**Background**
A hotel group wants a self-driving delivery robot to carry meals, towels and parcels from reception to guests' room doors at night, when one person staffs the desk. It buys under a framework contract, 2,000 robots a year. Each hotel's caretaker looks after them.

**Goals**
- Carry two deliveries per trip, each locked away from the other guest: 10 kg each, and a packed meal 230 x 180 x 200 mm.
- Open and shut by itself, pressing with no more than 10 N at a door's free edge. An open door survives a 100 N knock there.
- Offer a touchscreen, and a status light seen from the front and both sides.
- Travel at 1 m/s or more.
- Work eight hours per charge at a mean 60 W.

**Constraints**
- At most 570 mm across and 1,150 mm high with doors shut, turning on the spot, to share lifts with guests.
- At most 65 kg empty, for two people to lift.
- Carpet and stone floors; 10 mm sills from standstill; ramps of 1 in 8, driving and parked.
- Detect people, low objects and overhanging edges ahead.
- Stop button at standing hand height. No single electrical fault may keep wheels or doors driven after it is pressed. Without power, the loaded robot stops from top speed within 0.6 m.
- With a flat battery, staff can push it and open both compartments.
- A spilled half-litre drink stays inside the compartment.
- The battery comes out without workshop tools.
- It charges at the group's docks, made for 25.6 V packs: 29.2 V, 6 A, two contacts at 74 mm centres, 168 mm above the floor.
- Factory cost: €3,500.

# The design

**What 85 kg asks of two wheels**

At the limits the robot weighs 65 + 20 = 85 kg. A 1 in 8 ramp then asks 85 x 9.81 x 0.124 = 103 N. Stopping in 0.6 m from 1.2 m/s, the top speed I choose, asks 85 x 1.2 = 102 N. On a 165 mm wheel, two spring-applied brakes of 5 N m give 2 x 5 / 0.0825 = 121 N, which covers either, but not both at once.

Bought hub motors rated at 5 N m, with 12 N m peak, match this. Each brings its bearings, encoder and brake with it. Separate motors, gearboxes and brakes would need brackets and assembly time that the €3,500 aim can't spare.

**Two bays, one above the other**

Side by side, with their 180 mm sides to the front, two parcels with three 19 mm posts and four 3 mm walls make 429 mm. That fits within 570 mm, but every extra millimetre of bay width then counts twice. Stacked, each bay is 296 mm wide in a cabin 390 mm across its waist. So the bays are stacked on a round base with the drive wheels on its middle line. Turning on the spot, its front corners sweep a circle of about 530 mm.

The 7.5 kg battery lies low between the wheels. Above it come the electronics deck, a lidar slot, the cabin and the screen.

**Keeping the drive wheels on the floor**

Four castors and two wheels fixed to one plate would lose grip wherever the floor dips. Two separately sprung wheels would follow the floor, but the body would then lean on castors only 130 mm apart across.

Both wheels therefore trail on one steel frame that pivots 130 mm ahead of the axle. It can pitch but not roll, so the 370 mm track steadies the body. The frame is 6.35 mm plate, laser-cut and bent.

Two springs of 25 N/mm, squeezed from 55 to 47.4 mm, give 380 N halfway along the arm. That puts 190 N on the wheels, and the unit's own weight brings it to about 260 N on a flat floor, at any payload. Rubber stops end the swing at 6 degrees, or 13.6 mm at the wheels. With the wheels right down, only about 90 N is left on them.

The pivot is 54 mm above the floor. Driving forwards adds 54/130 of the drive force to the wheel load, while braking or reversing takes the same share away.

**Plates and posts instead of a welded frame**

The chassis is 7.94 mm steel, thick enough for six turns of the castors' M8 threads. The deck and cabin floor are 4.76 mm aluminium. In steel those two discs would add about 8 kg and use up the mass margin.

Turned spacers and square aluminium posts join the levels. Laser-cut plate needs no tooling, which leaves the tooling money for the covers.

**Doors that give way to a hand**

One tall door would show each guest the other's delivery, so there are two leaves. Each hangs on two cranked arms round a shaft 66 mm behind the doors' face at the cabin's waist. The arms are die-cast in zinc, since 8,000 identical ones a year carry a die.

A worm motor turns the shaft through a coupling that slips at 1 N m. At the free edge, 0.34 m out, that is 3 N. The worm holds the leaf still, and a spring-thrown bolt locks it.

A 100 N knock on an open leaf would turn the coupling, so each arm meets a 6 mm steel pin 41 mm ahead of the axis. The two pins take 100 x 340 / 41 / 2 = 415 N each.

The arms cost room in the front left of each bay. Behind them the spill tray leaves 262 x 215 mm, about 230 mm high.

**Covers at 2,000 a year**

Formed sheet would need trimming, and separate glued-on bosses, light channels and screw wells. Injection moulding in ABS gives all of these in one piece. Walls are mostly 3 mm, with 1 degree of draft, and steeper where mould steel shuts on steel. Both bay liners come from one mould, and so do both halves of the bumper rim.

**Seeing feet and table edges**

A planar lidar looks out of a slot between 295 and 322 mm. It misses what lies below and above that plane. A depth camera under the screen looks 45 degrees down, another in the base looks 40 degrees up past the cabin, and a small lidar in each side pod scans an upright plane.

Ribbon switches behind the rim report contact in front and behind. The status light crosses the doors and climbs both sides. On the sides its LEDs sit about one LED pitch, 6 mm, behind the diffuser, to blend the dots.

**Stopping, power and leads**

Each contact of the stop button feeds the coil of one of two relays in series. They cut wheels and doors, and each start checks them for a welded contact. A bought 25.6 V, 25 Ah pack stores 640 Wh. The docks recharge it in about 4.5 hours at 6 A.

Power climbs the left side of the cabin and data the right, through grommets. The wheel leads have loops for the swing. The upper door's light leads twist beside its hinge shaft and follow an arm.

**Building it and getting back in**

Castors and posts go on the chassis plate first, then the complete drive unit from below, the deck with its electronics, and the base covers. The cabin frame, doors, side shells and cap follow. The liners slide in from behind before the rear shell closes.

For the battery, a coin prises off the magnetic hatch. The plug pulls out, two thumb screws free the stop, and the pack slides forward. Two pulls behind the hatch release the brakes. Two more, behind the screwed rear cover, draw the door bolts.

**Check against the brief**

- Size: met, about 509 mm across and 530 mm when turning, of 570, and 1,016 mm high, of 1,150.
- Mass: 57 kg of the 65 is an estimate; to be weighed.
- Payload and parcel: met. Each shelf takes its 100 N on four posts, and the parcel's 230 x 180 x 200 mm fit the 262 x 215 x 230 mm behind the arms.
- Door force: met at the free edge with 3 N of the 10. At 50 mm from the axis it rises to 20 N.
- Knock on an open door: to be worked out and tested, also level with one arm, above all the arms' screws in the plastic skin and the bending of the hinge shafts.
- Screen and status light: fitted as asked; brightness to be tested.
- Speed: met, 834 degrees/s on a 165 mm wheel is 1.2 m/s, for the 1 asked.
- Eight hours: met, 640 / 60 = 10.7 h with a new battery, and eight hours until a quarter of its capacity is lost. A 20 Ah pack would be about 1.5 kg lighter, but its 512 / 60 = 8.5 h would miss the target after a loss of 6%. At the same bulk per watt-hour, the 25 Ah pack takes 134 x 322 x 122 mm, which leaves 8 mm under the deck.
- Ramp: the torque is met. At 77 kg it asks 94 N, or 3.9 of the rated 5 N m per wheel; the drag of carpet is to be tested. Parked nose down it needs a friction of 94 / (260 - 39) = 0.43; to be tested on polished stone.
- Sill: to be tested. Two front castors carrying 248 N ask about 230 N of the 291 N peak, and a friction of 0.65. In reverse, fully loaded, I expect only about 5 mm, so the robot turns round and takes higher sills forwards.
- Stop without power: on the level, 121 N on 77 kg gives 0.46 m, which leaves 0.12 s for the brakes to close. It needs a friction of 0.58, so it is to be tested on each floor. Where grip fails, here, parked or at a sill, the wheel springs must be stiffer. Driving down a 1 in 8 ramp, only 121 - 94 = 27 N is left, which would give about 2 m from 1.2 m/s, a miss. So the robot's map has to mark the ramps, and the robot to slow ahead of them. Holding 0.6 m/s on the way down gives 77 x 0.6 x 0.6 / 2 / 27 = 0.51 m, but about 0.65 m with brakes 5% weak. The ramp speed, not programmed yet, must be lower still, and put to the buyer.
- Stop circuit: two channels as asked; fault tests to come.
- Stop button: met, about 1,015 mm up on the cap's top, behind the screen, where a push bears down between the castors. At the back, 940 mm up, a push of about 43 N would by estimate lift the empty robot's rear castors, and a hasty hand pushes harder. What push at the back topples the robot has to be tested. If a hand can, the castors must stand further out.
- Detection: to be tested. From its docking speed of 0.1 m/s the loaded robot stops in 77 x 0.1 x 0.1 / 2 / 121 = 0.0032 m, but the rim gives only 3 mm, so it must dock more slowly; above that, everything rests on lidar and cameras. So the navigation computer signals to the power board only while all of them report. If that signal stays out for 0.2 s, the board opens the stop relays and cuts the brakes' current, so that they clamp.
- Flat battery: met by the four pulls, and a 2.5 mm key for the rear cover. The battery reaches as far forward as the brake knobs and leaves only 86 - 11 - 67 = 8 mm beside them. Whether fingers can draw and turn them there has to be tested; if not, the pack slides out first, and back in once the pulls are locked.
- Spill: met standing level, where the tray alone holds about 1.7 litres, and nose down on a 1 in 8 ramp. There a tray 12 mm deep inside would hold only 12 x 96 / 2 x 262 mm, or 0.15 litres, and the lip at the bay's mouth less than 0.1 litres more. So the tray is 25 mm deep inside: 25 x 200 / 2 x 262 mm is 0.65 litres, and a 200 mm parcel still passes over its edge. Under braking it is missed: the empty robot slows at 121 / 57 / 9.81 = 0.22 g, and 25 x 25 / 0.22 / 2 x 262 mm is only 0.37 litres. The tray must be at least 30 mm deep, then be tested under braking, and on the ramp with a packed meal standing in it, which takes up much of that room.
- Battery removal and dock: met, with a coin as the only tool, and strips at 2 x 37 = 74 mm centres, 168 mm up, for 6 A at 29.2 V.
- Cost: not costed; parts and moulds have to be priced against the €3,500. Hub motors, untooled plate and shared moulds serve it.

One more trade-off: reaching the lidar or the navigation computer means lifting the cabin. Whether caretakers can do that is still to be asked of the buyer.

design.py (build123d, millimetres) builds the pieces and their assembly, and ends with product, the parts list, where each made piece names the folder of its shop programs. Its other words: bodies: what moves as one, the first standing still; joins: how the copies of a body hold; joints: a tree, each at 0 in the pose drawn; after: joints that move first; holds_by: the pair that keeps a setting, or hand, or load; stops: copies that meet at the end of a range; rolls: how it runs on the floor; springs: their two ends; cables: drawn only; order: each copy with the way it comes from, and how far; show: about six seconds of the product at work; along: threaded on before the wire is fixed; carries: the load of its use; yearly: how many are made in a year; spec: the ratings, loads, sizes and flows of such a product; drives: what moves each axis; tools: tool points with their payload. Part 1 of 4:

FILE: design.py
"""Hotel delivery robot: a round two-wheel base, a lidar slot, a cabin with two bays behind powered doors, and a cap with a touchscreen."""

import math
from functools import cache

from build123d import *


# Stock and mouldings
SHEET, THICK_SHEET, LIGHT_PLATE, PLATE, HEAVY_PLATE = 1.9, 3.04, 4.76, 6.35, 7.94
WALL, THIN_WALL = 3, 2.5
DRAFT, RIB_DRAFT, SHUT_OFF = 1, 0.6, 3.5  # the last where a mould's steel shuts on steel
CORNER_R, THIN_CORNER_R, ROOT_R, STEP_R = 1.5, 1.2, 0.7, 0.5  # inside corners between walls, between thin walls, at the roots of ribs and bosses, and in small steps
WELL_D, WELL_SEAT_D, WELL_R = 15, 7.8, 2  # a screw well's outside, the flat under the head, and its outer edge
SEAM = 0.6  # between fixed covers
GLUE = 0.1  # bond line
GATE_RELIEF = (8, 0.8)  # long and deep, behind a window's edge: room for what is left of the gate of the piece in it
CLEAR = {3: 3.4, 4: 4.5, 5: 5.5, 6: 6.6, 8: 9}  # ISO 273 clearance holes
PITCH = {3: 0.5, 4: 0.7, 5: 0.8, 6: 1, 8: 1.25, 12: 1.75, 16: 1}
TAP_DRILL = {3: 2.5, 4: 3.3, 5: 4.2, 6: 5, 8: 6.8}
TAPPING_D, PILOT_D, BOSS_D = 3.9, 3.1, 7.6
CLINCH_HOLE = 5.4  # for a self-clinching nut M4

# Base covers
SKIRT_Z, CREASE_Z = 32, 245
SKIRT_R, CREASE_R, FOOT_R = 246, 250, 236
RIM_BORE_R, SKIRT_SCREW_R = 224, 231
RIM_TOP = 48
RIM_GAP, SWITCH_T, SWITCH_ARC = 5.5, 5, 176  # behind the rim lies a ribbon switch in front and one at the rear; the rim stands 4 proud of the crease, and 1.5 closes them
EDGE_R = 8
HATCH_HALF, HATCH_Z, HATCH_TOP = 88, 100, 286
HATCH_BRACKET, HATCH_MAGNET, HATCH_NOSE, HATCH_NOTCH = (84, -203), (20, 6), 10, (14, 2)
TONGUE_H, TONGUE_W, TONGUE_ANGLES = 7, 5, range(-63, 58, 20)  # the shoulder's tongues inside the skirt's edge, on each side
LAP, LAP_T, LAP_PLAY = 5, 1.4, 0.2  # the half laps of the cabin's rear seams
SLOT = [(-300, -300), (300, -300), (300, 132), (45, -70, 30), (-45, -70, 30), (-300, 132)]  # seen from above; a neck closes it behind the lidar
SLOT_END_R = 20
SHOULDER_GATE, FOOT_GATE, GATE_POCKET = (0, 14), (0, -14), (14, 0.8)  # the two sprues; each faces a pocket, so wide and deep, in the other piece
BASE_WINDOW, BASE_WINDOW_Y = (62, 58), -204
BASE_CAMERA, BASE_CAMERA_PITCH, BASE_CAMERA_Y = (44, 12, 12), 30, -214
BASE_CAMERA_AIM = (-40, 13, 28.5)  # degrees below level, out under the cabin's edge; along its seat; height of the seat's bend
PANE, WINDOW_T, INSERT_T = 1.5, 2, 3  # depth of the seats of panes, and their thicknesses
CHARGE_SIZE, CHARGE_Z, CHARGE_Y = (128, 22), 168, 234
PORT_CAP_D, PORT_D, PORT_Z = 28, 22, 130  # the round cap under the charging strips
CHARGE_STRIP, CHARGE_STRIP_X, STRIP_SCREW_X, CHARGE_SCREW_X = (42, 14), 37, 12, 7
SERVICE_HALF, SERVICE_TOP, SERVICE_X, SERVICE_Y, SERVICE_Z = 118, 314, 96, 204, 276  # the rear opening to fuses, plugs and latch pulls, and its screws

# Running gear
WHEEL_D, WHEEL_W, TRACK = 165, 46, 370
AXLE_D, AXLE_FLATS = 15, 12
CASTOR_D, CASTOR_W, CASTOR_H, CASTOR_TRAIL = 75, 25, 100, 22
CASTOR_PLATE, CASTOR_HOLES, CASTOR_T, CASTOR_SWEEP = (67, 77), (51.5, 61.5), 2.5, 62
CASTOR_AT = (65, 163)
# The brakes give 2.1 m/s2 empty and 1.8 with the upper bay loaded; the rear castors stay down to 2.7 and 2.5. The motors are limited to 1.5.
PIVOT_Y, PIVOT_Z, SWING = -130, 54, 6
PIVOT_D, PIVOT_PRESS, PIVOT_END_PLAY, RUNNING_PLAY = 12, 0.04, 0.3, 0.04
SWING_X, SWING_BEND, CROSS_FRONT, CROSS_REAR = 141, 8, -98, -48  # the inner face of its arms, and the cross member between them
COLUMN, COLUMN_L, COLUMN_PITCH = (25.4, 31.75), 60, 18
BUMP_D, BUMP_H, BUMP_R, BUMP_STUD, BUSH_FLANGE, BUSH_L = 20, 20, 3, 8, 1, 9
SPRING_AT, DROOP_Y = (115, -65), -168
SPRING_WIRE, SPRING_D, SPRING_COILS, SPRING_FREE = 4, 30, 6, 55  # 25 N/mm

# Chassis
PLATE_R, POST_D, SPACER_D, SPACER_L = 238, 15.875, 19.05, 92
PLATE_TOP = CASTOR_H + HEAVY_PLATE
DECK_TOP = 242.5
DECK_Z = DECK_TOP - LIGHT_PLATE
POST_L = DECK_Z - PLATE_TOP
JOURNAL_L = BUSH_L + 2
COLUMN_X = SWING_X + PLATE + BUSH_FLANGE + PIVOT_END_PLAY + COLUMN[0] / 2
SHOULDER_STANDOFF = 50
SKIRT_STANDOFF = CASTOR_H - SKIRT_Z - WALL
BATTERY, BATTERY_Y = (134, 322, 122), 13
BATTERY_FRONT, BATTERY_SOCKET, BATTERY_PLUG, PLUG_DEPTH = BATTERY_Y - BATTERY[1] / 2, (-46, 88), (24, 14, 30), 8  # the socket faces the hatch
PAD, PAD_GAP = (80, 40, 3), 2  # foam over and behind the battery takes up its tolerance
STRAP_Y, STRAP_W, STRAP_SCREW_X = 25, 70, 84
STOP_W, STOP_SCREWS = 50, [(-17, -18), (17, -18)]  # from the face of a battery stop
SLOT_Z, SLOT_TOP = DECK_TOP + SHOULDER_STANDOFF + WALL, 322
NECK_TOP = SLOT_TOP - SEAM / 2
LIDAR_Y = -140


def pair(*points):
    """Each point and its mirror image across x = 0."""
    return [(side * x, *rest) for x, *rest in points for side in (-1, 1)]


def grid(across, along, centre=(0, 0)):
    """The four corners of a hole pattern."""
    return [(centre[0] + i * across / 2, centre[1] + k * along / 2) for i in (-1, 1) for k in (-1, 1)]


def polar(radius, degrees):
    return radius * math.cos(math.radians(degrees)), radius * math.sin(math.radians(degrees))


def slope(degrees):
    return math.tan(math.radians(degrees))


def swung(y, z):
    """Height of a point once it has turned about the swing frame's pivot as far as the wheels rise."""
    along, up = polar(1, SWING)
    return PIVOT_Z + (y - PIVOT_Y) * up + (z - PIVOT_Z) * along


# The swing ends upward where the two bump stops in each spring meet, and downward where the nose of each arm meets a third
BUMP_Z, BUMP_EDGE = CASTOR_H - BUMP_H, BUMP_D / 2 - BUMP_R
CROSS_TOP = PIVOT_Z + (BUMP_Z - BUMP_R - swung(SPRING_AT[1] + BUMP_EDGE, PIVOT_Z)) / polar(1, SWING)[0] + BUMP_R - BUMP_H
NOSE_TOP = swung(DROOP_Y - BUMP_EDGE, BUMP_Z + BUMP_R) - BUMP_R
SPRING_L = CASTOR_H - CROSS_TOP

# Hole patterns of the base
CASTORS = pair((CASTOR_AT[0], -CASTOR_AT[1]), CASTOR_AT)
CASTOR_SCREWS = [p for centre in CASTORS for p in grid(*CASTOR_HOLES, centre)]
POSTS = pair((185, -115), (185, 115), (82, -45))
COLUMN_SCREWS = grid(2 * COLUMN_X, COLUMN_PITCH, (0, PIVOT_Y))
SPRINGS, DROOP_STOPS = pair(SPRING_AT), pair((SWING_X + PLATE / 2, DROOP_Y))
SPACERS = pair((70, -20), (135, 135))
SKIRT_SCREWS = pair(*[polar(SKIRT_SCREW_R, angle) for angle in (-45, -12, 12, 45)]) + [(0, -SKIRT_SCREW_R), (0, SKIRT_SCREW_R)]
SHOULDER_SCREWS = pair((52, -100), (165, -30), (135, 172))
SHOULDER_WELLS = [(*p, SLOT_Z - WALL) for p in SHOULDER_SCREWS[-2:]]
HATCH_MAGNETS = pair((HATCH_BRACKET[0] - CHARGE_SCREW_X, HATCH_BRACKET[1] - HATCH_MAGNET[1], CHARGE_Z))
BASE_CAMERA_SCREWS = pair((15, -193))
STRAP_SCREWS = grid(2 * STRAP_SCREW_X, 44, (0, STRAP_Y))
BRACKET_FOOT = pair((CHARGE_SCREW_X, -20))  # from an angle bracket's face
CHARGE_FOOT_SCREWS = [(x, CHARGE_Y + y) for x, y in BRACKET_FOOT]
RELEASE_AT, RELEASE_Z = (96, 160), DECK_TOP + CHARGE_Z - PLATE_TOP  # the latches' hand pulls sit on a second charge bracket
RELEASE_FOOT_SCREWS = [(RELEASE_AT[0] + x, RELEASE_AT[1] + y) for x, y in BRACKET_FOOT]
BRAKE_PULL_AT, BRAKE_PULL_Z = (86, -120), PLATE_TOP + SERVICE_Z - DECK_TOP  # the brakes' hand pulls sit on cover brackets behind the hatch
FRONT_FOOT_SCREWS = pair(*[(x + u, y - v) for x, y in (HATCH_BRACKET, BRAKE_PULL_AT) for u, v in BRACKET_FOOT])
SERVICE_FOOT_SCREWS = pair(*[(SERVICE_X + x, SERVICE_Y + y) for x, y in BRACKET_FOOT])
SERVICE_SEATS = pair((SERVICE_X, SERVICE_Y, SERVICE_Z))
STRIP_SCREWS = pair((CHARGE_STRIP_X - STRIP_SCREW_X, CHARGE_Z), (CHARGE_STRIP_X + STRIP_SCREW_X, CHARGE_Z))
DECK_WAYS, RISER_WAYS = pair((94, 85)), pair((172, 72))
WAY_D, CLIP_H = 25, 9

# Cabin skin: z, half width, to the front, to the rear, corner radius, half angle of each crowned side
SKIN = [(330, 236, 236, 236, 235, 20), (400, 225, 220, 224, 155, 16), (490, 212, 203, 207, 93, 11), (580, 201, 193, 193, 60, 6), (660, 195, 190, 184, 47, 3),
        (740, 197, 192, 179, 44, 2), (820, 201, 196, 176, 44, 2), (900, 203, 200, 175, 44, 2), (985, 203, 200, 175, 44, 2)]
FOOT_TOP = 338
REAR_SEAM_X = 153
STRIP_Z, STRIP_H, STRIP_RISE, STRIP_KNEE_Y, STRIP_START_X, STRIP_END_Y = 660, 24, 3.5, -178, 159, 162
TAPE_W, TAPE_T, FRONT_TAPE_L, TAPE_END = 18, 1.2, 110, 4  # three rows of LEDs at a pitch of 6, which lie a pitch behind the diffusers
CHANNEL_H, CHANNEL_DEPTH, CHANNEL_WALL, CHANNEL_R = 21, 9.7, 2, 1  # holds the LED tape
CHANNEL_HALF, CHANNEL_Y, FRONT_WAY_X = 162, -179, 56  # the door's channel has a flat floor and open ends
OVAL, OVAL_GUIDE = (84, 20, 37), (98, 26, 56)  # width, height at the ends, height in the middle
CUP_Y, CUP_FLOOR_Y, CUP_WALL, CUP_DRAFT, CUP_TIE_X = -192, -178.5, 2, 8, -24  # holds the ring's green LEDs one pitch behind the diffuser
RING_BOARD_INSET = 4.7  # from the light guide's outline, clear of the round in the cup's floor
BUTTON_WELL, BUTTON_Z, BUTTON_Y, BUTTON_X, BUTTON_HOLE = (112, 36), 940, 171, 38, 16.2  # for the power and brake-release buttons

# Cabin frame and bays
FLOOR_Z = DECK_TOP + SPACER_L
FLOOR_TOP, FLOOR_R = FLOOR_Z + LIGHT_PLATE, 227
FOOT_SCREWS = pair((110, -170), (70, 190))
PROFILE, PROFILE_L, PROFILE_X, FRONT_POST_Y, REAR_POST_Y = 19.05, 572, 170, -85, 115
CABIN_POSTS = pair((PROFILE_X, FRONT_POST_Y), (PROFILE_X, REAR_POST_Y))
POST_PINS, POST_PIN_D, POST_PIN_L, POST_PIN_DEPTH = [(-5.5, -5.5), (5.5, 5.5)], 3, 12, 8  # place and square each post on the floor
FLOOR_PINS, FLOOR_PIN_HOLE = [(x + u, y + v) for x, y in CABIN_POSTS for u, v in POST_PINS], 3.2
POST_FACE_Y = FRONT_POST_Y - PROFILE / 2
FRAME_IN, FRAME_OUT = PROFILE_X - PROFILE / 2, PROFILE_X + PROFILE / 2
ROOF_Z = FLOOR_TOP + PROFILE_L
ROOF_TOP = ROOF_Z + THICK_SHEET
BAY_W, BAY_H, BAY_R, LINER_DEPTH, LINER_DRAFT = 296, 246, 12, 302, 1
ARM_HEIGHTS = (59, 209)  # above a shelf's underside; the upper drive is the lower one upside down
SHELF_Z = (372, ROOF_TOP - sum(ARM_HEIGHTS))
BAY_Z = [z + SHEET + WALL for z in SHELF_Z]
MOUTH_Y, SHELF_REAR_Y, SHELF_LIP, LIP_SCREW = -147, 164, 17, 10
SURROUND_HALF, SURROUND_TOP, SURROUND_TAB_X, CHEEK_INSET = 166, ROOF_Z - 4, 110, 6.5
TAB_W, TAB_PLAY = 16, 0.9  # all round the surround's tabs in the top plate; shelves, posts and plate scatter by 0.75
BAY_LIP, SEAL, SEAL_GAP, SEAL_H = 8, (6, 3), 2, 36  # a lip across each bay's mouth and a foam strip behind it keep 0.6 litres in the liner
SURROUND_SCREWS = pair(*[(90, z - LIP_SCREW) for z in SHELF_Z])
REAR_SCREWS = pair(*[(80, z - LIP_SCREW) for z in SHELF_Z], (80, ROOF_TOP + 15))
SHELL_SCREWS = [(y, z) for y in (FRONT_POST_Y, REAR_POST_Y) for z in (440, 565, 835)]
SPRUE_STUB = 9
TIE_X, TIE_PITCH = 100, 30  # the ties that hold a liner to its shelf

# Doors
DOOR_Z, DOOR_SPLIT, DOOR_GAP, DOOR_PROUD = 357.5, STRIP_Z - STRIP_H / 2, 2, 2
DOOR_HALF_LOW, JAMB_GAP, SILL_HALF = 166, 3, 153
DOOR_TOP = [(173, 882), (74, 898), (60, 879), (0, 885)]  # x, z from the corner to the middle
HINGE_X, HINGE_Y, DOOR_SWING = -PROFILE_X, -126, 100
PANEL, PANEL_Y, PANEL_HEIGHT = (232, 196), -174, 131  # inner panel, and its middle above the shelf
ARM_T, ARM_H, HUB_D, SHAFT_D, PIN_D = 6, 20, 15, 6, 2
ARM_FOOT = PANEL_Y - HINGE_Y + ARM_T / 2
ARM_PATH = [(0, 0), (21, 25, 8), (76, 34.7, 8), (76, ARM_FOOT, 5), (134, ARM_FOOT)]  # from the hinge axis; the second leg points straight ahead with the door open
STOP_PIN_D, STOP_PIN_L, STOP_PIN_AT = 6, 10, (15, -41)  # in a finger of each lug; that leg meets it. A knock of 100 N on the open door's edge puts 415 N on each
FINGER_W, LUG_INNER, HINGE_NOTCH = 14, 18, 36
ARM_SCREW_X = (90, 126)
ARM_SCREWS = [(HINGE_X + x, h) for h in ARM_HEIGHTS for x in ARM_SCREW_X]
LATCH_HEIGHT, LATCH_Y, LATCH_STROKE, LATCH_PITCH = sum(ARM_HEIGHTS) / 2, -104, 10, 18
KEEPER_X, KEEPER_SCREWS = 144, [(84, LATCH_HEIGHT), (104, LATCH_HEIGHT)]
PANEL_SCREWS = [(104, 44), (104, 218)]
BUFFER_X, BUFFER_HEIGHT = 154.5, 190
LUG_SCREWS, LUG_H = (14, 28), 35
CLUTCH_D, CLUTCH_Z, CLUTCH_L, SHAFT_Z, SHAFT_L, CLUTCH_PIN_Z = 18, 5.5, 24, 16, 230, 24  # from the motor's face
MOTOR_SCREWS = grid(33, 18, (HINGE_X + 8.5, HINGE_Y))  # 46 x 32 worm gearbox

# Side pods
POD_X, POD_ROOT_X, POD_EDGE_R = 246, 195, 5
POD_FACE = [(-71, 871), (-63, 822), (-46, 798), (2, 798), (15, 826), (15, 901)]  # y, z
POD_SPREAD = (20, 12, 3, 12, 20, 58)  # of each side, from the face to the root
POD_WINDOW = (216, 238, 805, 862)  # x and z
POD_LENS = (78, 19)
POD_LAMP, LAMP_DEPTH = (66, 10, 2), 14.5  # it faces the lens from a seat on the shell, so far behind the pod's top
POD_SCREWS, POD_SEAT_X = [(-57, 867), (3, 888)], 212
POD_LIDAR, POD_LIDAR_X, POD_LIDAR_PITCH, POD_WAY = (-26, 840), 209, 54, (-26, 884)
POD_LIDAR_SCREWS = [(POD_LIDAR[0] + way * POD_LIDAR_PITCH / 2, POD_LIDAR[1]) for way in (-1, 1)]

# Cap
CAP_PLAN, CAP_TOP_PLAN = (203, 200, 175, 44, 2), (128, 127, 128, 22, 2)  # as the rows of the skin
BAND_Z, BAND_TILT, TOP_Z, TOP_TILT, CAP_BLEND = 968, 5.5, 988, 6.5, 6
CAP_EDGE = [(-260, 908), (-168, 908, 60), (45, 968, 120), (120, 970, 200), (260, 958)]  # y, z
CAP_TAB_X, CHIN_HALF = 153, 81
LIP_HALF, LIP_Y, LIP_Z, LIP_TOP = 70, -213, 913, 947
SLIT, SLIT_EDGE = (106, 13), 1.6  # in the chin's sloping underside, and from its upper edge
CHIN_SCREWS, CHIN_SEAT_Y = pair((56, 893)), -180
SCREEN, SCREEN_Y = (208, 123), -41
SCREEN_MODULE = (190, 112)  # an 8 inch panel under the glass, lit over 177 x 100
INSERT, INSERT_Y = (172, 55), 92
STOP_BUTTON_Y = 38  # between screen and insert; the ceiling camera sees past its head up to 46 degrees from upright
GRILLES = [((164, -54), 7, 14), ((160, 62), 5, 4)]  # centre, columns, rows
GRILLE_PITCH, GRILLE_D = 6.5, 3
MICROPHONE_Y, DIMPLE_D = -148, 6
MICROPHONES = pair((15, MICROPHONE_Y), (46, MICROPHONE_Y))
ARRAY, ARRAY_PITCH, DUCT_D, DUCT_Z, GASKET, GASKET_GAP = (104, 16, 16), 116, 7, 960, (8, 3.5, 2), 1.4  # a duct and a foam ring join each microphone to its hole
ARRAY_Z = DUCT_Z - GASKET_GAP - ARRAY[2]
ARRAY_SCREWS = pair((ARRAY_PITCH / 2, MICROPHONE_Y, ARRAY_Z))
CAP_BOSSES = pair((135, -162, 25), (130, 135, 60))  # x, y, standoff length
ROOF_WAYS = pair((166, 45))
CAMERA_TILT, CAMERA_BEND_Y, CAMERA_PITCH = 45, -186, 60  # it sees the floor from 0.2 to 3 m ahead of the base
CAMERA_AIM = (CAMERA_TILT, 8, 0)  # as the base camera's
CAMERA_FOOT_SCREWS = pair((15, -160))

# Bought units on the deck and the top plate: centre, body, screw pitch across
DECK_UNITS = {"Motor driver": ((0, 35), (134, 84, 31), 146), "Navigation computer": ((-118, -118), (84, 100, 38), 96), "Converter": ((115, -118), (62, 74, 30), 74)}
ROOF_UNITS = {"Screen computer": ((70, -45), (100, 100, 18), 112), "Ceiling camera": ((0, INSERT_Y), (64, 26, 62), 76)}
SPEAKERS, SPEAKER_BODY, SPEAKER_PITCH = pair((160, -32)), (62, 32, 26), 74
AERIALS = pair((80, 125))
LIDAR_SCREWS = pair((36, LIDAR_Y))
FAN_AT, FAN_SIDE, FAN_H, FAN_PITCH = (192, 15), 50, 15, 40
POWER_BOARD, POWER_BOARD_AT, MAIN_FUSE_AT = (150, 96), (0, 173), (-36, 38)  # fuses and battery plug along its rear edge, just inside the service cover
DOOR_BOARD, DOOR_BOARD_AT = (110, 80), (-65, -35)
POWER_PLUGS = {"battery": (-58, 30), "drives": (-58, -30), "charger": (58, 36), "gauge": (68, 24), "buttons": (68, 1), "bumpers": (68, -26),
               "brakes": (2, -41), "head": (19, -40), "converter": (35, -40), "computer": (53, -41)}
DOOR_PLUGS = {"supply": (-35, 32), "upper motor": (-38, -32), "lower motor": (-21, -32), "latches": (-1, -32), "sensors": (10, 32), "lights": (-14, 32), "screen": (33, 32)}
PIN_PITCH, SMALL_PIN_PITCH = 2.5, 2  # JST XH and PH
BOARD_T, BOARD_LIFT, BOARD_MARGIN, EAR_T = 1.6, 8, 5, 2

BOTTOM = (Align.CENTER, Align.CENTER, Align.MIN)
TOP = (Align.CENTER, Align.CENTER, Align.MAX)
UP, DOWN, LEFT, RIGHT, FRONT, REAR = (0, 0, 1), (0, 0, -1), (-1, 0, 0), (1, 0, 0), (0, -1, 0), (0, 1, 0)


# ---------------------------------------------------------------- Construction aids


def at_x(x):
    """The plane of (y, z) sketches; it faces +x."""
    return Plane.YZ.offset(x)


def at_y(y):
    """The plane of (x, z) sketches; it faces the front."""
    return Plane.XZ.offset(-y)


def at_z(z, tilt=0):
    """The plane of (x, y) sketches, rising to the rear by tilt."""
    return Plane((0, 0, z), (1, 0, 0), (0, *polar(1, 90 + tilt)))


def oblong(width, height, radius=0, centre=(0, 0)):
    return [(centre[0] + i * width / 2, centre[1] + k * height / 2, radius) for i, k in ((-1, -1), (1, -1), (1, 1), (-1, 1))]


def symmetric(half):
    """A closed outline from its right half, listed upward."""
    return half + [(-u, *rest) for u, *rest in half[::-1] if u]


def outline(points, close=True):
    """A wire through corners (u, v) or (u, v, radius)."""
    spots, turns = [Vector(*p[:2]) for p in points], []
    for k, (spot, point) in enumerate(zip(spots, points)):
        radius = point[2] if len(point) > 2 else 0
        if radius > 0:
            back, on = (spots[k - 1] - spot).normalized(), (spots[(k + 1) % len(spots)] - spot).normalized()
            half = math.radians(back.get_angle(on)) / 2
            run = radius / math.tan(half)
            turns.append([spot + back * run, spot + (back + on).normalized() * (radius / math.sin(half) - radius), spot + on * run])
        else:
            turns.append([spot])
    edges = []
    for k, turn in enumerate(turns):
        if len(turn) > 1:
            edges.append(Edge.make_three_point_arc(*turn))
        if close or k + 1 < len(turns):
            edges.append(Edge.make_line(turn[-1], turns[(k + 1) % len(turns)][0]))
    return Wire(edges)


def grown(points, by, radii=0):
    """An anticlockwise outline with its sides moved out by one distance, or each by its own."""
    by = by if isinstance(by, (list, tuple)) else [by] * len(points)
    spots = [Vector(*p[:2]) for p in points]
    normals = [(b - a).normalized().cross(Vector(0, 0, 1)) for a, b in zip(spots, spots[1:] + spots[:1])]
    moved = []
    for k, point in enumerate(points):
        m, n = normals[k - 1], normals[k]
        turn = m.cross(n).Z
        radius = point[2] + math.copysign(1, turn) * radii if len(point) > 2 and point[2] else 0
        moved.append((point[0] + (by[k - 1] * n.Y - by[k] * m.Y) / turn, point[1] + (by[k] * m.X - by[k - 1] * n.X) / turn, radius))
    return moved


def prism(plane, points, length, draft=0, grow=0):
    """An outline, grown all round, carried along the plane's normal; it narrows by draft on the way."""
    points = grown(points, grow, grow) if grow else points
    if not draft:
        return Solid.extrude(Face(plane * outline(points)), plane.z_dir * length)
    return Solid.make_loft([plane * outline(points), plane.offset(length) * outline(grown(points, -abs(length) * slope(draft)))], True)


def turned(points):
    """A solid of revolution about z from corners (r, z) or (r, z, radius)."""
    return Solid.revolve(Face(Plane.XZ * outline(points)), 360, Axis.Z)


def peg(at, way, diameter, length, draft=0):
    """A round pin from a point along a direction, which widens by draft."""
    plane = Plane(at, z_dir=way)
    return Solid.make_cone(diameter / 2, diameter / 2 + length * slope(draft), length, plane) if draft else Solid.make_cylinder(diameter / 2, length, plane)


def ribbon(path, left, right):
    """The outline of a strip that reaches so far to each side of an open path; a corner's radius is the path's."""
    sides = []
    for by in (right, -left):
        first, last = (Vector(*end) + (Vector(*b[:2]) - Vector(*a[:2])).normalized().cross(Vector(0, 0, by)) for end, a, b in ((path[0], *path[:2]), (path[-1], *path[-2:])))
        sides.append([(first.X, first.Y), *[grown(path[k : k + 3], by, by)[1] for k in range(len(path) - 2)], (last.X, last.Y)])
    return sides[0] + sides[1][::-1]


def folded(plane, path, thickness, width):
    """Sheet that lies to the left of a path, bent at an inner radius of one thickness, centred on the plane."""
    corners = []
    for a, b, c in zip(path, path[1:], path[2:]):
        turns_left = (Vector(*b) - Vector(*a)).cross(Vector(*c) - Vector(*b)).Z > 0
        corners.append((*b, thickness * (2 if turns_left else 1)))
    return prism(plane.offset(-width / 2), ribbon([path[0], *corners, path[-1]], thickness, 0), width)


def one(shapes):
    """The result of a boolean as one shape."""
    solids = shapes.solids()
    return solids[0] if len(solids) == 1 else Compound(solids)


def within(shape, *limits):
    for limit in limits:
        shape = one(shape.intersect(limit))
    return shape


def less(shape, *cuts):
    return one(shape.cut(*cuts))


def joined(shape, *more):
    return one(shape.fuse(*more))


def notches(shape):
    """The edges at which two faces meet in a sharp inside corner."""
    sides = {}
    for face in shape.faces():
        for edge in face.edges():
            sides.setdefault(edge, []).append(face.normal_at(edge @ 0.5))
    return ShapeList(edge for edge, normals in sides.items() if normals[0].cross(normals[-1]).dot(edge % 0.5) < -0.5)


def lying_on(body):
    """Picks the edges that lie on a body's skin."""
    return lambda edge: any(shell.distance_to(edge @ 0.5) < GLUE / 4 for shell in body.shells())


def bosses(tips, way, limit, diameter=BOSS_D):
    """Screw bosses that run from their tips into a wall."""
    return [within(peg(tip, way, diameter, 60, RIB_DRAFT), limit) for tip in tips]


def pilots(tips, way, limit):
    """Cored holes for thread-forming screws."""
    return [within(peg(tip, way, PILOT_D + 0.1, 32, -RIB_DRAFT), limit) for tip in tips]


# ---------------------------------------------------------------- The outer bodies, from which the covers are cut


def section(plane, half, front, rear, corner, crown, inset=0):
    """A rounded square of eight tangent arcs: four corners and four crowned sides."""
    deep, middle, sag = (front + rear) / 2, (rear - front) / 2, slope(crown / 2)
    x = (half - corner - sag * (deep - corner)) / (1 - sag**2)
    centre = Vector(x, deep - corner - sag * x)
    quarter = [centre + Vector(*polar(corner - inset, angle)) for angle in (crown, 45, 90 - crown)]
    back = [*quarter, Vector(0, deep - inset), *[Vector(-p.X, p.Y) for p in quarter[::-1]], Vector(inset - half, 0)]
    points = [plane.from_local_coords((p.X, p.Y + middle)) for p in back + [-p for p in back] + back[:1]]
    return Wire([Edge.make_three_point_arc(*points[k : k + 3]) for k in range(0, 16, 2)])


@cache
def skin(inset=0, forward=0):
    """The cabin, inset from its outer face."""
    return Solid.make_loft([section(Plane((0, -forward, z)), *row, inset) for z, *row in SKIN])


def door_skin(inset=0):
    return skin(inset, DOOR_PROUD)


def cone_r(z):
    """Radius of the shoulder's bevel."""
    return CREASE_R + (FOOT_R - CREASE_R) * (z - CREASE_Z) / (SLOT_TOP - CREASE_Z)


def skirt_r(z):
    return SKIRT_R + (CREASE_R - SKIRT_R) * (z - SKIRT_Z) / (CREASE_Z - SKIRT_Z)


def base_body(inset=0):
    """Skirt and shoulder, up to the floor of the slot."""
    low, high = SKIRT_Z + inset, SLOT_Z - inset
    return turned([(0, low), (skirt_r(low) - inset, low, 6 - inset), (CREASE_R - inset, CREASE_Z), (cone_r(high) - inset, high, EDGE_R - inset), (0, high)])


def shoulder_body(inset=0):
    """The base with the neck that closes the slot at the back."""
    low, high = SLOT_Z - EDGE_R - inset, NECK_TOP - inset
    neck = turned([(0, low + 1), (cone_r(low + 1) - inset - 0.2, low + 1), (cone_r(high) - inset, high), (0, high)])
    slot = prism(at_z(low), SLOT, 50, -3, inset)
    return joined(base_body(inset), less(neck, slot.fillet(SLOT_END_R + inset, slot.edges().group_by(Axis.Z)[0])))


def bevel_body(inset=0):
    """The cone of the shoulder, carried on both ways."""
    return turned([(0, 200), (cone_r(200) - inset, 200), (cone_r(360) - inset, 360), (0, 360)])


def foot_body(inset=0):
    high = FOOT_TOP + inset
    return turned([(0, SLOT_TOP + inset), (FOOT_R - inset - 0.5, SLOT_TOP + inset, 5 - inset), (FOOT_R - inset, high), (0, high)])


def rim_body(inset=0):
    low, high, stand = SKIRT_Z - THIN_WALL + inset, RIM_TOP + inset, RIM_GAP + THIN_WALL - inset
    return turned([(0, low), (skirt_r(low) + stand, low, 8 - inset), (skirt_r(high) + stand, high), (0, high)])


def lip_plan(y, inset):
    """The camera lip seen from above, with its front at y."""
    return grown(symmetric([(LIP_HALF, y), (LIP_HALF + 24, y + 32)]), -inset)


@cache
def cap_body(inset=0):
    low = 870 - inset
    sections = [section(at_z(low), *CAP_PLAN, inset - 1.4), section(at_z(BAND_Z - 0.8 * inset, BAND_TILT), *CAP_PLAN, inset), section(at_z(TOP_Z - inset, TOP_TILT), *CAP_TOP_PLAN, 0.1 * inset)]
    lip = [at_z(LIP_Z - inset) * outline(lip_plan(LIP_Y - 0.4 * inset, inset)), at_z(LIP_TOP - inset) * outline(lip_plan(-198.2 - 0.4 * inset, inset))]
    crown, lip = Solid.make_loft(sections, True), Solid.make_loft(lip, True)
    band_edge = [edge for edge in crown.edges() if sections[1].distance_to(edge @ 0.5) < GLUE]
    lip_corners = lip.edges().group_by(Axis.Z)[1].group_by(Axis.Y)[0]
    return joined(crown.fillet(CAP_BLEND - inset, band_edge), lip.fillet(CAP_BLEND - inset, lip_corners))


def chin_body(inset=0):
    """The face under the lip: a flat with a bulge that slopes out to the lip's edge, square to the camera's aim."""
    face_y, back = -CAP_PLAN[1] - 1, inset / polar(1, CAMERA_TILT)[0] - inset
    rows = [at_z(LIP_Z - SEAM / 2 + rise) * outline(lip_plan(LIP_Y + 1 + back - rise * slope(CAMERA_TILT), inset)) for rise in (-14, 6)]
    return joined(prism(at_y(face_y + inset), oblong(260, 140, 0, (0, 900)), -70), Solid.make_loft(rows, True))


def slit_seat():
    """The middle of the camera window's seat in the chin."""
    edge = Plane((0, LIP_Y + 1, LIP_Z - SEAM / 2), RIGHT, (0, *polar(1, 180 + CAMERA_TILT)))
    return Plane(edge.from_local_coords((0, -SLIT_EDGE - SLIT[1] / 2, -PANE)), RIGHT, edge.z_dir)


def pod_body(inset=0):
    depth = POD_X - POD_ROOT_X
    walls = [-inset * math.hypot(1, spread / depth) for spread in POD_SPREAD]
    rows = [at_x(x) * outline(grown(POD_FACE, [wall + spread * (POD_X - x) / depth for wall, spread in zip(walls, POD_SPREAD)])) for x in (POD_ROOT_X - inset, POD_X - inset)]
    body = Solid.make_loft(rows, True)
    return body.fillet(POD_EDGE_R - inset, [edge for edge in body.edges() if edge.center().X > POD_ROOT_X + 1])


def pod_lens_plane():
    """The middle of the lamp's window, seen from the side, on the pod's sloping top."""
    front, rear = Vector(*POD_FACE[0]), Vector(*POD_FACE[-1])
    along = (rear - front).normalized()
    centre = (front + rear) / 2 + along * 5 + Vector(-along.Y, along.X) * 24
    return Plane((POD_ROOT_X, centre.X, centre.Y), (0, along.X, along.Y), RIGHT)


def pod_lens_outline(grow=0):
    return prism(pod_lens_plane(), oblong(*POD_LENS, 7), 60, 0, grow)


def gate_relief(plane, window_height, limit):
    """A hidden notch in the middle of a window's upper edge."""
    return within(prism(plane, oblong(GATE_RELIEF[0], 2 * GATE_RELIEF[1], 0, (0, window_height / 2)), 60), limit)


@cache
def pod_roof():
    """The plane of the pod's sloping top, at the middle of its lens."""
    face = max(within(pod_lens_outline(), pod_body()).faces(), key=lambda f: f.center().X)
    along = Vector(0, *POD_FACE[-1]) - Vector(0, *POD_FACE[0])
    return Plane(face.center(CenterOf.MASS), along, face.normal_at())


def lamp_seat(inset=0):
    """A hollow wedge on the side shell, whose face is parallel to the pod's lens."""
    face = pod_roof().offset(-LAMP_DEPTH)
    wedge = prism(Plane(face.origin, face.x_dir, RIGHT).offset(8), oblong(POD_LAMP[0] + 4, 26, 4, (0, 8)), -28, -2 * DRAFT, -inset)
    return wedge.split(face.offset(-inset), Keep.BOTTOM)


def pod_window(way):
    """Half of the opening through which the pod's lidar looks ahead (-1) or behind (1)."""
    x0, x1, z0, z1 = POD_WINDOW
    return prism(at_y(POD_LIDAR[0]), oblong(x1 - x0, z1 - z0, 5, ((x0 + x1) / 2, (z0 + z1) / 2)), -way * 140, -DRAFT, -0.7)


def above_cap_edge(lower=0):
    return prism(at_x(-300), [(y, z - lower, *r) for y, z, *r in CAP_EDGE] + [(260, 1100), (-260, 1100)], 600)


def door_top(x):
    """Height of the upper door's sloping edge."""
    (x0, z0), (x1, z1) = DOOR_TOP[:2]
    return z0 + (z1 - z0) * (x - x0) / (x1 - x0)


def door_half(z):
    return DOOR_HALF_LOW + (DOOR_TOP[0][0] - DOOR_HALF_LOW) * (z - DOOR_Z) / (DOOR_TOP[0][1] - DOOR_Z)


def side_openings(grow=0):
    """What the doors and the rear shell take from the side shells."""
    corner, tab, sill = DOOR_TOP[0][0] + JAMB_GAP, CAP_TAB_X + SEAM, DOOR_Z - DOOR_GAP
    front = [(0, 280), (SILL_HALF + SEAM, 280), (SILL_HALF + SEAM, sill - 0.3), (door_half(sill) + JAMB_GAP, sill, 8),
             (corner, door_top(corner) + DOOR_GAP), (tab, door_top(tab) + DOOR_GAP), (tab + 3, 1040), (0, 1040)]
    return [prism(at_y(0), front, 300, 0, grow), prism(at_y(0), oblong(2 * REAR_SEAM_X, 760, 0, (0, 660)), -300, 0, grow)]


def side_band(height, end=0, draft=RIB_DRAFT):
    """The climbing band of the light strip on the right side, drafted along x; both its ends are cut back by end."""
    rise = [(y, side_light_z(y) + up * height / 2) for y, up in ((-230, -1), (STRIP_END_Y - end, -1), (STRIP_END_Y - end, 1), (-230, 1))]
    return prism(at_x(200), rise, STRIP_START_X + end - 200, draft)


def front_channel(wall=0):
    """The door's channel, from the inside out to so much of its wall."""
    half = CHANNEL_HALF + 10 * (CHANNEL_WALL - wall)
    return prism(at_y(-195), oblong(2 * half, CHANNEL_H - 1 + 3 * wall, 0, (0, STRIP_Z + wall / 2)), -195 - CHANNEL_Y - wall, RIB_DRAFT)


def barrel(size, grow=0):
    """The outline in the middle of the strip."""
    half, end, middle = (v / 2 + grow for v in size)
    return Wire([Edge.make_three_point_arc((-half, -end), (0, -middle), (half, -end)), Edge.make_line((half, -end), (half, end)),
                 Edge.make_three_point_arc((half, end), (0, middle), (-half, end)), Edge.make_line((-half, end), (-half, -end))])


def ring_plane(y):
    return Plane((0, y, STRIP_Z), RIGHT, FRONT)


def oval(size, grow=0):
    """That outline, carried through the door."""
    return Solid.extrude(Face(ring_plane(-210) * barrel(size, grow)), (0, 50, 0))


def ring_cup(inset=0):
    """The drafted cup behind the light guide."""
    return Solid.make_loft([ring_plane(y) * barrel(OVAL_GUIDE, (CUP_Y - y) * slope(CUP_DRAFT) - inset) for y in (CUP_Y - 3, CUP_FLOOR_Y + CUP_WALL - inset)], True)


def layer(limit, outer, inner, body=skin):
    """What lies inside a limit between two insets of the skin."""
    return less(within(limit, body(outer)), body(inner))


def button_well(grow=0):
    well = prism(at_y(BUTTON_Y - grow), oblong(*BUTTON_WELL, 14, (0, BUTTON_Z)), -40, -5, grow)
    return well.fillet(WELL_R if grow else CORNER_R, well.edges().group_by(Axis.Y)[0])


def screw_well(seat, way, wall=0):
    """A drafted well for a screw head, from the face that it seats on; wall takes it in to its inside."""
    floor, length = WELL_D / 2 - wall, 70
    return Plane(seat, z_dir=way).offset(wall) * turned([(0, 0), (floor, 0, min(WELL_R, floor - WELL_SEAT_D / 2)), (floor + length * slope(DRAFT), length), (0, length)])


def gate_pocket(at, way, wall=0):
    """A shallow dish that takes what is left of the facing piece's sprue; wall takes it through to the far side."""
    across, deep = GATE_POCKET
    return peg(Vector(at) - Vector(way) * (deep + wall), way, across + wall, 2 * deep, 70)


def port_seat():
    """The skirt's face at the round cap."""
    return Plane((0, skirt_r(PORT_Z), PORT_Z), RIGHT, REAR)


def port_hole():
    return peg(port_seat().offset(-2 * WALL).origin, REAR, PORT_D, 60, RIB_DRAFT)


def charge_window(grow=0):
    return prism(at_y(CHARGE_Y), oblong(*CHARGE_SIZE, 5, (0, CHARGE_Z)), -60, -DRAFT, grow)


# ---------------------------------------------------------------- Base covers


def floor_openings():
    """Room for the castors, and the screw holes, in the skirt's floor and the rim's flange."""
    return [peg((*p, SKIRT_Z - 5), UP, d, 12) for d, places in ((2 * CASTOR_SWEEP, CASTORS), (CLEAR[4], SKIRT_SCREWS)) for p in places]


def bumper_ways():
    """Notches behind the rim for the bumper switches' leads."""
    return [peg(p, UP, 8, 15, -SHUT_OFF) for p in pair((SKIRT_R - 1, 0, SKIRT_Z - 5))]


def hatch_opening(grow=0, draft=0):
    return prism(at_y(-200), symmetric([(HATCH_HALF, HATCH_Z, 10), (HATCH_HALF + 1.5, CREASE_Z), (HATCH_HALF + 1, HATCH_TOP, 3)]), 90, draft, grow)


def service_opening(grow=0):
    return prism(at_y(150), symmetric([(SERVICE_HALF, CREASE_Z - SEAM / 4), (SERVICE_HALF - 2, SERVICE_TOP, 6)]), -140, grow=grow)


@cache
def make_skirt():
    with BuildPart() as skirt:
        add(base_body())
        add(base_body(WALL), mode=Mode.SUBTRACT)
        split(bisect_by=at_z(CREASE_Z - SEAM / 4), keep=Keep.BOTTOM)
        add(floor_openings() + bumper_ways(), mode=Mode.SUBTRACT)
        with BuildSketch(at_z(SKIRT_Z)):  # wheel openings and air inlets
            with Locations(*pair((TRACK / 2, 0))):
                RectangleRounded(WHEEL_W + 12, WHEEL_D + 6, 12)
            with Locations(*pair((85, 0))):
                with GridLocations(12, 0, 6, 1):
                    SlotOverall(70, 5, rotation=90)
        extrude(amount=WALL, mode=Mode.SUBTRACT)
        add([hatch_opening(), charge_window(0.3), port_hole()], mode=Mode.SUBTRACT)
    return skirt.part


@cache
def make_bumper_rim():
    """The rear half; the front half is the same."""
    with BuildPart() as rim:
        add(rim_body())
        add(rim_body(THIN_WALL), mode=Mode.SUBTRACT)
        add(floor_openings(), mode=Mode.SUBTRACT)
        Cylinder(RIM_BORE_R, RIM_TOP, align=BOTTOM, mode=Mode.SUBTRACT)
        add(prism(at_z(RIM_TOP), oblong(600, SEAM), -25, -RIB_DRAFT), mode=Mode.SUBTRACT)
        split(bisect_by=Plane.XZ, keep=Keep.BOTTOM)
    return rim.part


@cache
def make_shoulder():
    edge, outer = CREASE_Z + SEAM / 4, CREASE_R - WALL - LAP_PLAY
    inner, tip, root = outer - TONGUE_W, edge - TONGUE_H, edge + 36
    profile = turned([(inner, tip), (inner + TONGUE_W / 2, tip), (outer, edge - 1.5), (outer, edge), (outer + 1.5, edge), (inner - 0.5, root)])
    tongue = within(prism(at_z(tip), oblong(30, 1.2, 0, (outer, 0)), root - tip, -RIB_DRAFT), Rot(Z=90) * profile)
    with BuildPart() as shoulder:
        add(shoulder_body())
        add(shoulder_body(WALL), mode=Mode.SUBTRACT)
        split(bisect_by=at_z(edge), keep=Keep.TOP)
        fillet(notches(shoulder.part), CORNER_R)
        add(gate_pocket((*FOOT_GATE, NECK_TOP), UP, WALL))
        add(gate_pocket((*FOOT_GATE, NECK_TOP), UP), mode=Mode.SUBTRACT)
        add([Rot(Z=turn) * tongue for angle in TONGUE_ANGLES for turn in (angle, 180 - angle)])  # they lead the skirt's edge in and hold it flush
        add([hatch_opening(), service_opening()], mode=Mode.SUBTRACT)
        # Wells for the rear screws
        add([within(screw_well(seat, UP), shoulder_body(2)) for seat in SHOULDER_WELLS])
        fillet(shoulder.edges(Select.NEW), CORNER_R)
        add([screw_well(seat, UP, WALL) for seat in SHOULDER_WELLS] + [peg(seat, UP, CLEAR[4], WALL) for seat in SHOULDER_WELLS], mode=Mode.SUBTRACT)
        with BuildSketch(at_z(SLOT_Z - 2 * WALL)):
            with Locations((0, LIDAR_Y)):
                Circle(30)
            with Locations(*SPACERS):
                Circle(SPACER_D / 2 + 1)
            with Locations(*RISER_WAYS):
                Circle(WAY_D / 2 + 2)
            with Locations(*SHOULDER_SCREWS[:-2]):
                Circle(CLEAR[4] / 2)
            with Locations((0, BASE_WINDOW_Y)):
                RectangleRounded(BASE_WINDOW[0] - 10, BASE_WINDOW[1] - 5, 2)
        extrude(amount=40, mode=Mode.SUBTRACT)
        add(prism(at_z(SLOT_Z - PANE), oblong(*BASE_WINDOW, 2, (0, BASE_WINDOW_Y)), 5, grow=0.3), mode=Mode.SUBTRACT)
    return shoulder.part


@cache
def make_hatch():
    """Two magnets hold it. A rib at each bears on the edges of chassis plate and deck, and its nose leads in between them."""
    x = HATCH_MAGNETS[1][0]
    edge = -math.sqrt((PLATE_R + SEAM) ** 2 - x**2)
    nose = edge + HATCH_NOSE
    side = [(-270, DECK_TOP + 1), (-270, HATCH_Z + 1.5), (edge, HATCH_Z + 2), (edge, PLATE_TOP + 0.2), (nose, PLATE_TOP + 1.5), (nose, DECK_Z - 1.5), (edge, DECK_Z - 0.4), (edge, DECK_TOP + 0.5)]
    rib = within(prism(at_y(nose + 1), oblong(1.2, 400, 0, (x, 200)), 60, -RIB_DRAFT), prism(at_x(0), side, 100), base_body(WALL / 2))
    with BuildPart() as hatch:
        add(layer(hatch_opening(-SEAM), 0, WALL, base_body))
        add([rib, rib.mirror(Plane.YZ)])
        add(bosses(HATCH_MAGNETS, FRONT, base_body(2)))
        add(pilots(HATCH_MAGNETS, FRONT, base_body(THIN_WALL)), mode=Mode.SUBTRACT)
        add(prism(at_y(-200), oblong(HATCH_NOTCH[0], 2 * HATCH_NOTCH[1], 1, (0, HATCH_TOP)), 90), mode=Mode.SUBTRACT)  # for a coin or a key to prise it off
    return hatch.part


@cache
def make_service_cover():
    with BuildPart() as cover:
        add(layer(service_opening(-SEAM), 0, WALL, bevel_body))
        add([within(screw_well(seat, REAR), bevel_body(2)) for seat in SERVICE_SEATS])
        fillet(notches(cover.part), ROOT_R)
        add([screw_well(seat, REAR, THIN_WALL) for seat in SERVICE_SEATS] + [peg(seat, REAR, CLEAR[4], WALL) for seat in SERVICE_SEATS], mode=Mode.SUBTRACT)
    return cover.part


@cache
def make_base_window():
    with BuildPart() as window:
        with BuildSketch():
            RectangleRounded(*BASE_WINDOW, 2)
        extrude(amount=WINDOW_T)
    return window.part


def charge_pocket(wall):
    return prism(at_y(CHARGE_Y + wall), oblong(*CHARGE_SIZE, 5, (0, CHARGE_Z)), -60, -DRAFT, -wall)


@cache
def make_charge_carrier():
    with BuildPart() as carrier:
        add(within(charge_window(), base_body(-1.5)))
        add(charge_pocket(WALL), mode=Mode.SUBTRACT)
        with BuildSketch(at_y(CHARGE_Y)):
            with Locations(*pair((CHARGE_SCREW_X, CHARGE_Z))):
                Circle(CLEAR[4] / 2)
            with Locations(*STRIP_SCREWS):
                Circle(CLEAR[3] / 2)
            with Locations(*pair((CHARGE_STRIP_X, CHARGE_Z))):  # for the leads, which are soldered to the strips
                Circle(2.5)
        extrude(amount=-WALL, mode=Mode.SUBTRACT)
    return carrier.part


# ---------------------------------------------------------------- Cabin covers


@cache
def make_foot_ring():
    tips = [(*p, FLOOR_Z) for p in FOOT_SCREWS]
    with BuildPart() as ring:
        add(foot_body())
        add(foot_body(WALL), mode=Mode.SUBTRACT)
        add(gate_pocket((*SHOULDER_GATE, SLOT_TOP), DOWN, WALL))
        add(gate_pocket((*SHOULDER_GATE, SLOT_TOP), DOWN), mode=Mode.SUBTRACT)
        add(bosses(tips, DOWN, foot_body(WALL / 2)))
        add(pilots(tips, DOWN, foot_body(2.2)), mode=Mode.SUBTRACT)
        with BuildSketch(at_z(SLOT_TOP)):
            with Locations(*SPACERS):
                Circle(SPACER_D / 2 + 1)
            with Locations(*RISER_WAYS):
                Circle(WAY_D / 2 + 2)
        extrude(amount=WALL, mode=Mode.SUBTRACT)
    return ring.part


def side_light_z(y):
    return STRIP_Z + (y - STRIP_KNEE_Y) * slope(STRIP_RISE)


def rear_rebate():
    """Where the rear shell laps over the right shell."""
    return less(prism(at_z(FOOT_TOP - 4), oblong(4 * LAP, 200, 0, (REAR_SEAM_X - LAP, 200)), 646), skin(LAP_T + LAP_PLAY))

@cache
def make_right_shell():
    tips = [(FRAME_OUT, y, z) for y, z in SHELL_SCREWS]
    seats = [(POD_SEAT_X, y, z) for y, z in POD_SCREWS]
    ears = [(POD_LIDAR_X, y, z) for y, z in POD_LIDAR_SCREWS]
    with BuildPart() as shell:
        add(layer(prism(at_z(FOOT_TOP + SEAM / 2), oblong(140, 520, 0, (220, 0)), 640), 0, WALL))
        # Channel for the LED tape, with a seat for the diffuser
        add(layer(side_band(STRIP_H + 5, -2), 2, CHANNEL_DEPTH + CHANNEL_WALL))
        add(less(side_band(STRIP_H), skin(THIN_WALL + GLUE)), mode=Mode.SUBTRACT)
        add(less(side_band(CHANNEL_H, 1), skin(CHANNEL_DEPTH)), mode=Mode.SUBTRACT)
        front, rear = side_openings()
        tongue = within(side_band(TAPE_W + 1, TAPE_END - 1), skin(CHANNEL_DEPTH - 2))  # the channel's floor runs on behind the door's edge, so that the corner is lit
        add([less(front, tongue), rear, above_cap_edge(SEAM)], mode=Mode.SUBTRACT)
        fillet(notches(shell.part).filter_by(lying_on(skin(WALL))), ROOT_R)
        fillet(notches(shell.part).filter_by(lying_on(skin(CHANNEL_DEPTH))), CHANNEL_R)
        add(rear_rebate(), mode=Mode.SUBTRACT)
        fillet(notches(shell.part).filter_by(lying_on(skin(LAP_T + LAP_PLAY))), STEP_R)
        # Bosses to the posts
        add(bosses(tips, RIGHT, skin(2)))
        fillet(shell.edges(Select.NEW), ROOT_R)
        add(pilots(tips, RIGHT, skin(THIN_WALL + GLUE)), mode=Mode.SUBTRACT)
        # Seats of the pod, its lamp and its lidar, and cable holes
        add(less(lamp_seat(), skin(2)))
        fillet(shell.edges(Select.NEW), THIN_CORNER_R)
        add(lamp_seat(THIN_WALL), mode=Mode.SUBTRACT)
        fillet(notches(shell.part).filter_by(lying_on(lamp_seat(THIN_WALL))), STEP_R)
        add([less(screw_well(seat, LEFT), skin(2)) for seat in seats])
        fillet(shell.edges(Select.NEW), THIN_CORNER_R)
        add([screw_well(seat, LEFT, THIN_WALL) for seat in seats] + [peg(seat, LEFT, CLEAR[4], WALL) for seat in seats], mode=Mode.SUBTRACT)
        add([less(peg(ear, LEFT, BOSS_D, 15, RIB_DRAFT), skin(2)) for ear in ears])
        fillet(shell.edges(Select.NEW), ROOT_R)
        add([peg(ear, LEFT, PILOT_D, 8.2) for ear in ears], mode=Mode.SUBTRACT)
        add([peg((FRAME_OUT, *POD_WAY), RIGHT, 12, 30), peg((FRAME_OUT, 0, side_light_z(0)), RIGHT, 6, 30)], mode=Mode.SUBTRACT)
    return shell.part


def mirrored(shape):
    with BuildPart() as other:
        add(shape)
        mirror(about=Plane.YZ, mode=Mode.REPLACE)
    return other.part


@cache
def make_left_shell():
    return mirrored(make_right_shell())


@cache
def make_rear_shell():
    seats = [(x, SHELF_REAR_Y, z) for x, z in REAR_SCREWS]
    with BuildPart() as shell:
        add(layer(prism(at_z(FOOT_TOP + SEAM / 2), oblong(2 * (REAR_SEAM_X + LAP - SEAM), 200, 0, (0, 200)), 640), 0, WALL))
        add([within(prism(at_z(FOOT_TOP - 4), oblong(4 * LAP, 200, 0, p), 646), skin(LAP_T)) for p in pair((REAR_SEAM_X - SEAM + 2 * LAP, 200))], mode=Mode.SUBTRACT)  # half laps
        fillet(notches(shell.part), STEP_R)
        add(above_cap_edge(SEAM), mode=Mode.SUBTRACT)
        # Wells for the service screws and the buttons
        add([within(well, skin(2)) for well in (button_well(WALL), *[screw_well(seat, REAR) for seat in seats])])
        fillet(shell.edges(Select.NEW), CORNER_R)
        add([button_well(), *[screw_well(seat, REAR, THIN_WALL) for seat in seats]], mode=Mode.SUBTRACT)
        add([peg(seat, REAR, CLEAR[4], WALL) for seat in seats], mode=Mode.SUBTRACT)
        add([peg((x, BUTTON_Y, BUTTON_Z), FRONT, BUTTON_HOLE, WALL) for x in (-BUTTON_X, BUTTON_X)], mode=Mode.SUBTRACT)
    return shell.part


def surround_tray(inset=0):
    """The recess behind the doors, open at the top."""
    sill = DOOR_Z - DOOR_GAP - WALL
    tray = prism(at_y(MOUTH_Y - inset), symmetric([(SURROUND_HALF, sill), (SURROUND_HALF, 960)]), 110, -DRAFT, -inset)
    return tray.fillet(CORNER_R + WALL - inset, tray.edges().filter_by_position(Axis.Z, 0, ROOF_Z))


def cheek_notches():
    """Where the side tapes pass."""
    return [prism(at_y(MOUTH_Y - 14), oblong(20, STRIP_H, 0, p), 40, -DRAFT) for p in pair((SURROUND_HALF, STRIP_Z))]


def above_surround():
    return prism(at_x(-200), [(-270, SURROUND_TOP - 36), (MOUTH_Y - WALL, SURROUND_TOP), (-100, SURROUND_TOP), (-100, 1000), (-270, 1000)], 400)


@cache
def make_front_surround():
    with BuildPart() as surround:
        # The sill that shows under the doors
        add(within(prism(at_z(FOOT_TOP + SEAM / 2), oblong(2 * SILL_HALF, 120, 0, (0, MOUTH_Y - 65)), DOOR_Z - DOOR_GAP - FOOT_TOP), skin()))
        add(less(skin(WALL), surround_tray()), mode=Mode.SUBTRACT)
        # The face round the bays, with its cheeks
        add(within(surround_tray(), skin(CHEEK_INSET)))
        add(surround_tray(WALL), mode=Mode.SUBTRACT)
        fillet(notches(surround.part).filter_by(lying_on(skin(WALL))), CORNER_R)
        add([above_surround(), *cheek_notches()], mode=Mode.SUBTRACT)
        with BuildSketch(at_y(MOUTH_Y)):  # tabs into the top plate
            with Locations(*pair((SURROUND_TAB_X, SURROUND_TOP))):
                Rectangle(TAB_W, 2 * (ROOF_TOP - SURROUND_TOP) - 1)
        extrude(amount=WALL)
        with BuildSketch(at_y(MOUTH_Y)):
            with Locations(*[(0, z + (BAY_H + BAY_LIP) / 2) for z in BAY_Z]):
                RectangleRounded(BAY_W, BAY_H - BAY_LIP, BAY_R)
            with Locations(*[(-BAY_W / 2, z + h) for z in SHELF_Z for h in ARM_HEIGHTS]):
                RectangleRounded(29, HINGE_NOTCH, 1)
            with Locations(*SURROUND_SCREWS):
                Circle(CLEAR[4] / 2)
        extrude(amount=2 * WALL, mode=Mode.SUBTRACT)
    return surround.part


def door_box(shelf):
    """The rib frame and the bosses behind a door skin, and their holes."""
    frame = oblong(PANEL[0] - 2, PANEL[1] - 2, 8, (0, shelf + PANEL_HEIGHT))
    seat = at_y(PANEL_Y - SHEET)
    ribs = within(less(prism(seat, frame, 60, -RIB_DRAFT), prism(seat, frame, 60, RIB_DRAFT, -1.4)), door_skin(1.8))
    tips = [(x, PANEL_Y - SHEET, shelf + h) for x, h in ARM_SCREWS + KEEPER_SCREWS + PANEL_SCREWS]
    return [ribs, *bosses(tips, FRONT, door_skin(1.8))], pilots(tips, FRONT, door_skin(THIN_WALL + GLUE))


@cache
def make_lower_door():
    top = DOOR_SPLIT - DOOR_GAP
    box, holes = door_box(SHELF_Z[0])
    with BuildPart() as door:
        add(layer(prism(at_y(-100), symmetric([(DOOR_HALF_LOW, DOOR_Z, 6), (door_half(top), top)]), 160), 0, THIN_WALL, door_skin))
        add(oval(OVAL_GUIDE, DOOR_GAP), mode=Mode.SUBTRACT)
        add(box)
        fillet(door.edges(Select.NEW), ROOT_R)
        add(holes, mode=Mode.SUBTRACT)
    return door.part


@cache
def make_upper_door():
    low = STRIP_Z + STRIP_H / 2
    box, holes = door_box(SHELF_Z[1])
    tape_rooms = less(front_channel(), prism(ring_plane(CUP_Y - 4), oblong(OVAL_GUIDE[0], OVAL_GUIDE[2]), -20, -DRAFT))
    with BuildPart() as door:
        add(layer(prism(at_y(-100), symmetric([(door_half(low), low), *[(x, z, 3) for x, z in DOOR_TOP]]), 160), 0, THIN_WALL, door_skin))
        add(box)
        fillet(door.edges(Select.NEW), ROOT_R)
        add(holes, mode=Mode.SUBTRACT)
        # Channel along the lower edge for the two LED tapes, and cup for the ring board
        add(within(front_channel(CHANNEL_WALL), door_skin(1.8)))
        fillet(door.edges(Select.NEW).group_by(Axis.Z, tol_digits=0)[-1], THIN_CORNER_R)
        add(within(ring_cup(), door_skin(2.2)))
        add(prism(ring_plane(CUP_Y + 2), oblong(14, CUP_WALL, 0, (0, (CUP_WALL - OVAL_GUIDE[2]) / 2)), -WALL, DRAFT))  # a pad for the gate
        add(less(prism(at_y(-100), oblong(400, 60, 0, (0, low - 30)), 160), door_skin(THIN_WALL + GLUE)), mode=Mode.SUBTRACT)
        add(tape_rooms, mode=Mode.SUBTRACT)
        fillet(notches(door.part).filter_by(lying_on(tape_rooms)), CHANNEL_R)
        add(ring_cup(CUP_WALL), mode=Mode.SUBTRACT)
        fillet(notches(door.part).filter_by(lying_on(ring_cup(CUP_WALL))), CHANNEL_R)
        add([*[peg(p, REAR, 6, CHANNEL_WALL) for p in pair((FRONT_WAY_X, CHANNEL_Y, STRIP_Z))], ring_plane(CUP_FLOOR_Y) * peg((0, 0, 0), DOWN, 9, CUP_WALL)], mode=Mode.SUBTRACT)
    return door.part


def side_light():
    """The middle plane of the side strips."""
    return at_z(side_light_z(0), STRIP_RISE)


@cache
def make_right_diffuser():
    with BuildPart() as diffuser:
        add(side_light().to_local_coords(less(layer(side_band(STRIP_H - 2 * GLUE, 0.3), 0, THIN_WALL), *side_openings())))
    return diffuser.part


@cache
def make_left_diffuser():
    return mirrored(make_right_diffuser())


@cache
def make_front_diffuser():
    band = prism(at_y(-160), oblong(2 * door_half(STRIP_Z), STRIP_H - 2 * GLUE, 0, (0, STRIP_Z)), 50)
    lobes = [within(oval(OVAL_GUIDE), prism(at_y(-100), oblong(200, 60, 0, (0, STRIP_Z - 30)), 160)), oval(OVAL_GUIDE, -CUP_WALL - SEAM)]  # they back the light guide all round
    with BuildPart() as diffuser:
        add(layer(joined(band, *lobes), 0, THIN_WALL, door_skin))
    return diffuser.part


@cache
def make_light_guide():
    with BuildPart() as guide:
        add(layer(oval(OVAL_GUIDE), -1.6, -GLUE, door_skin))
        add([oval(OVAL, 0.2), gate_relief(ring_plane(CUP_FLOOR_Y), OVAL[2], door_skin(-0.9))], mode=Mode.SUBTRACT)
    return guide.part


@cache
def make_oval():
    with BuildPart() as indicator:
        add(layer(oval(OVAL), -2.6, -GLUE, door_skin))
    return indicator.part
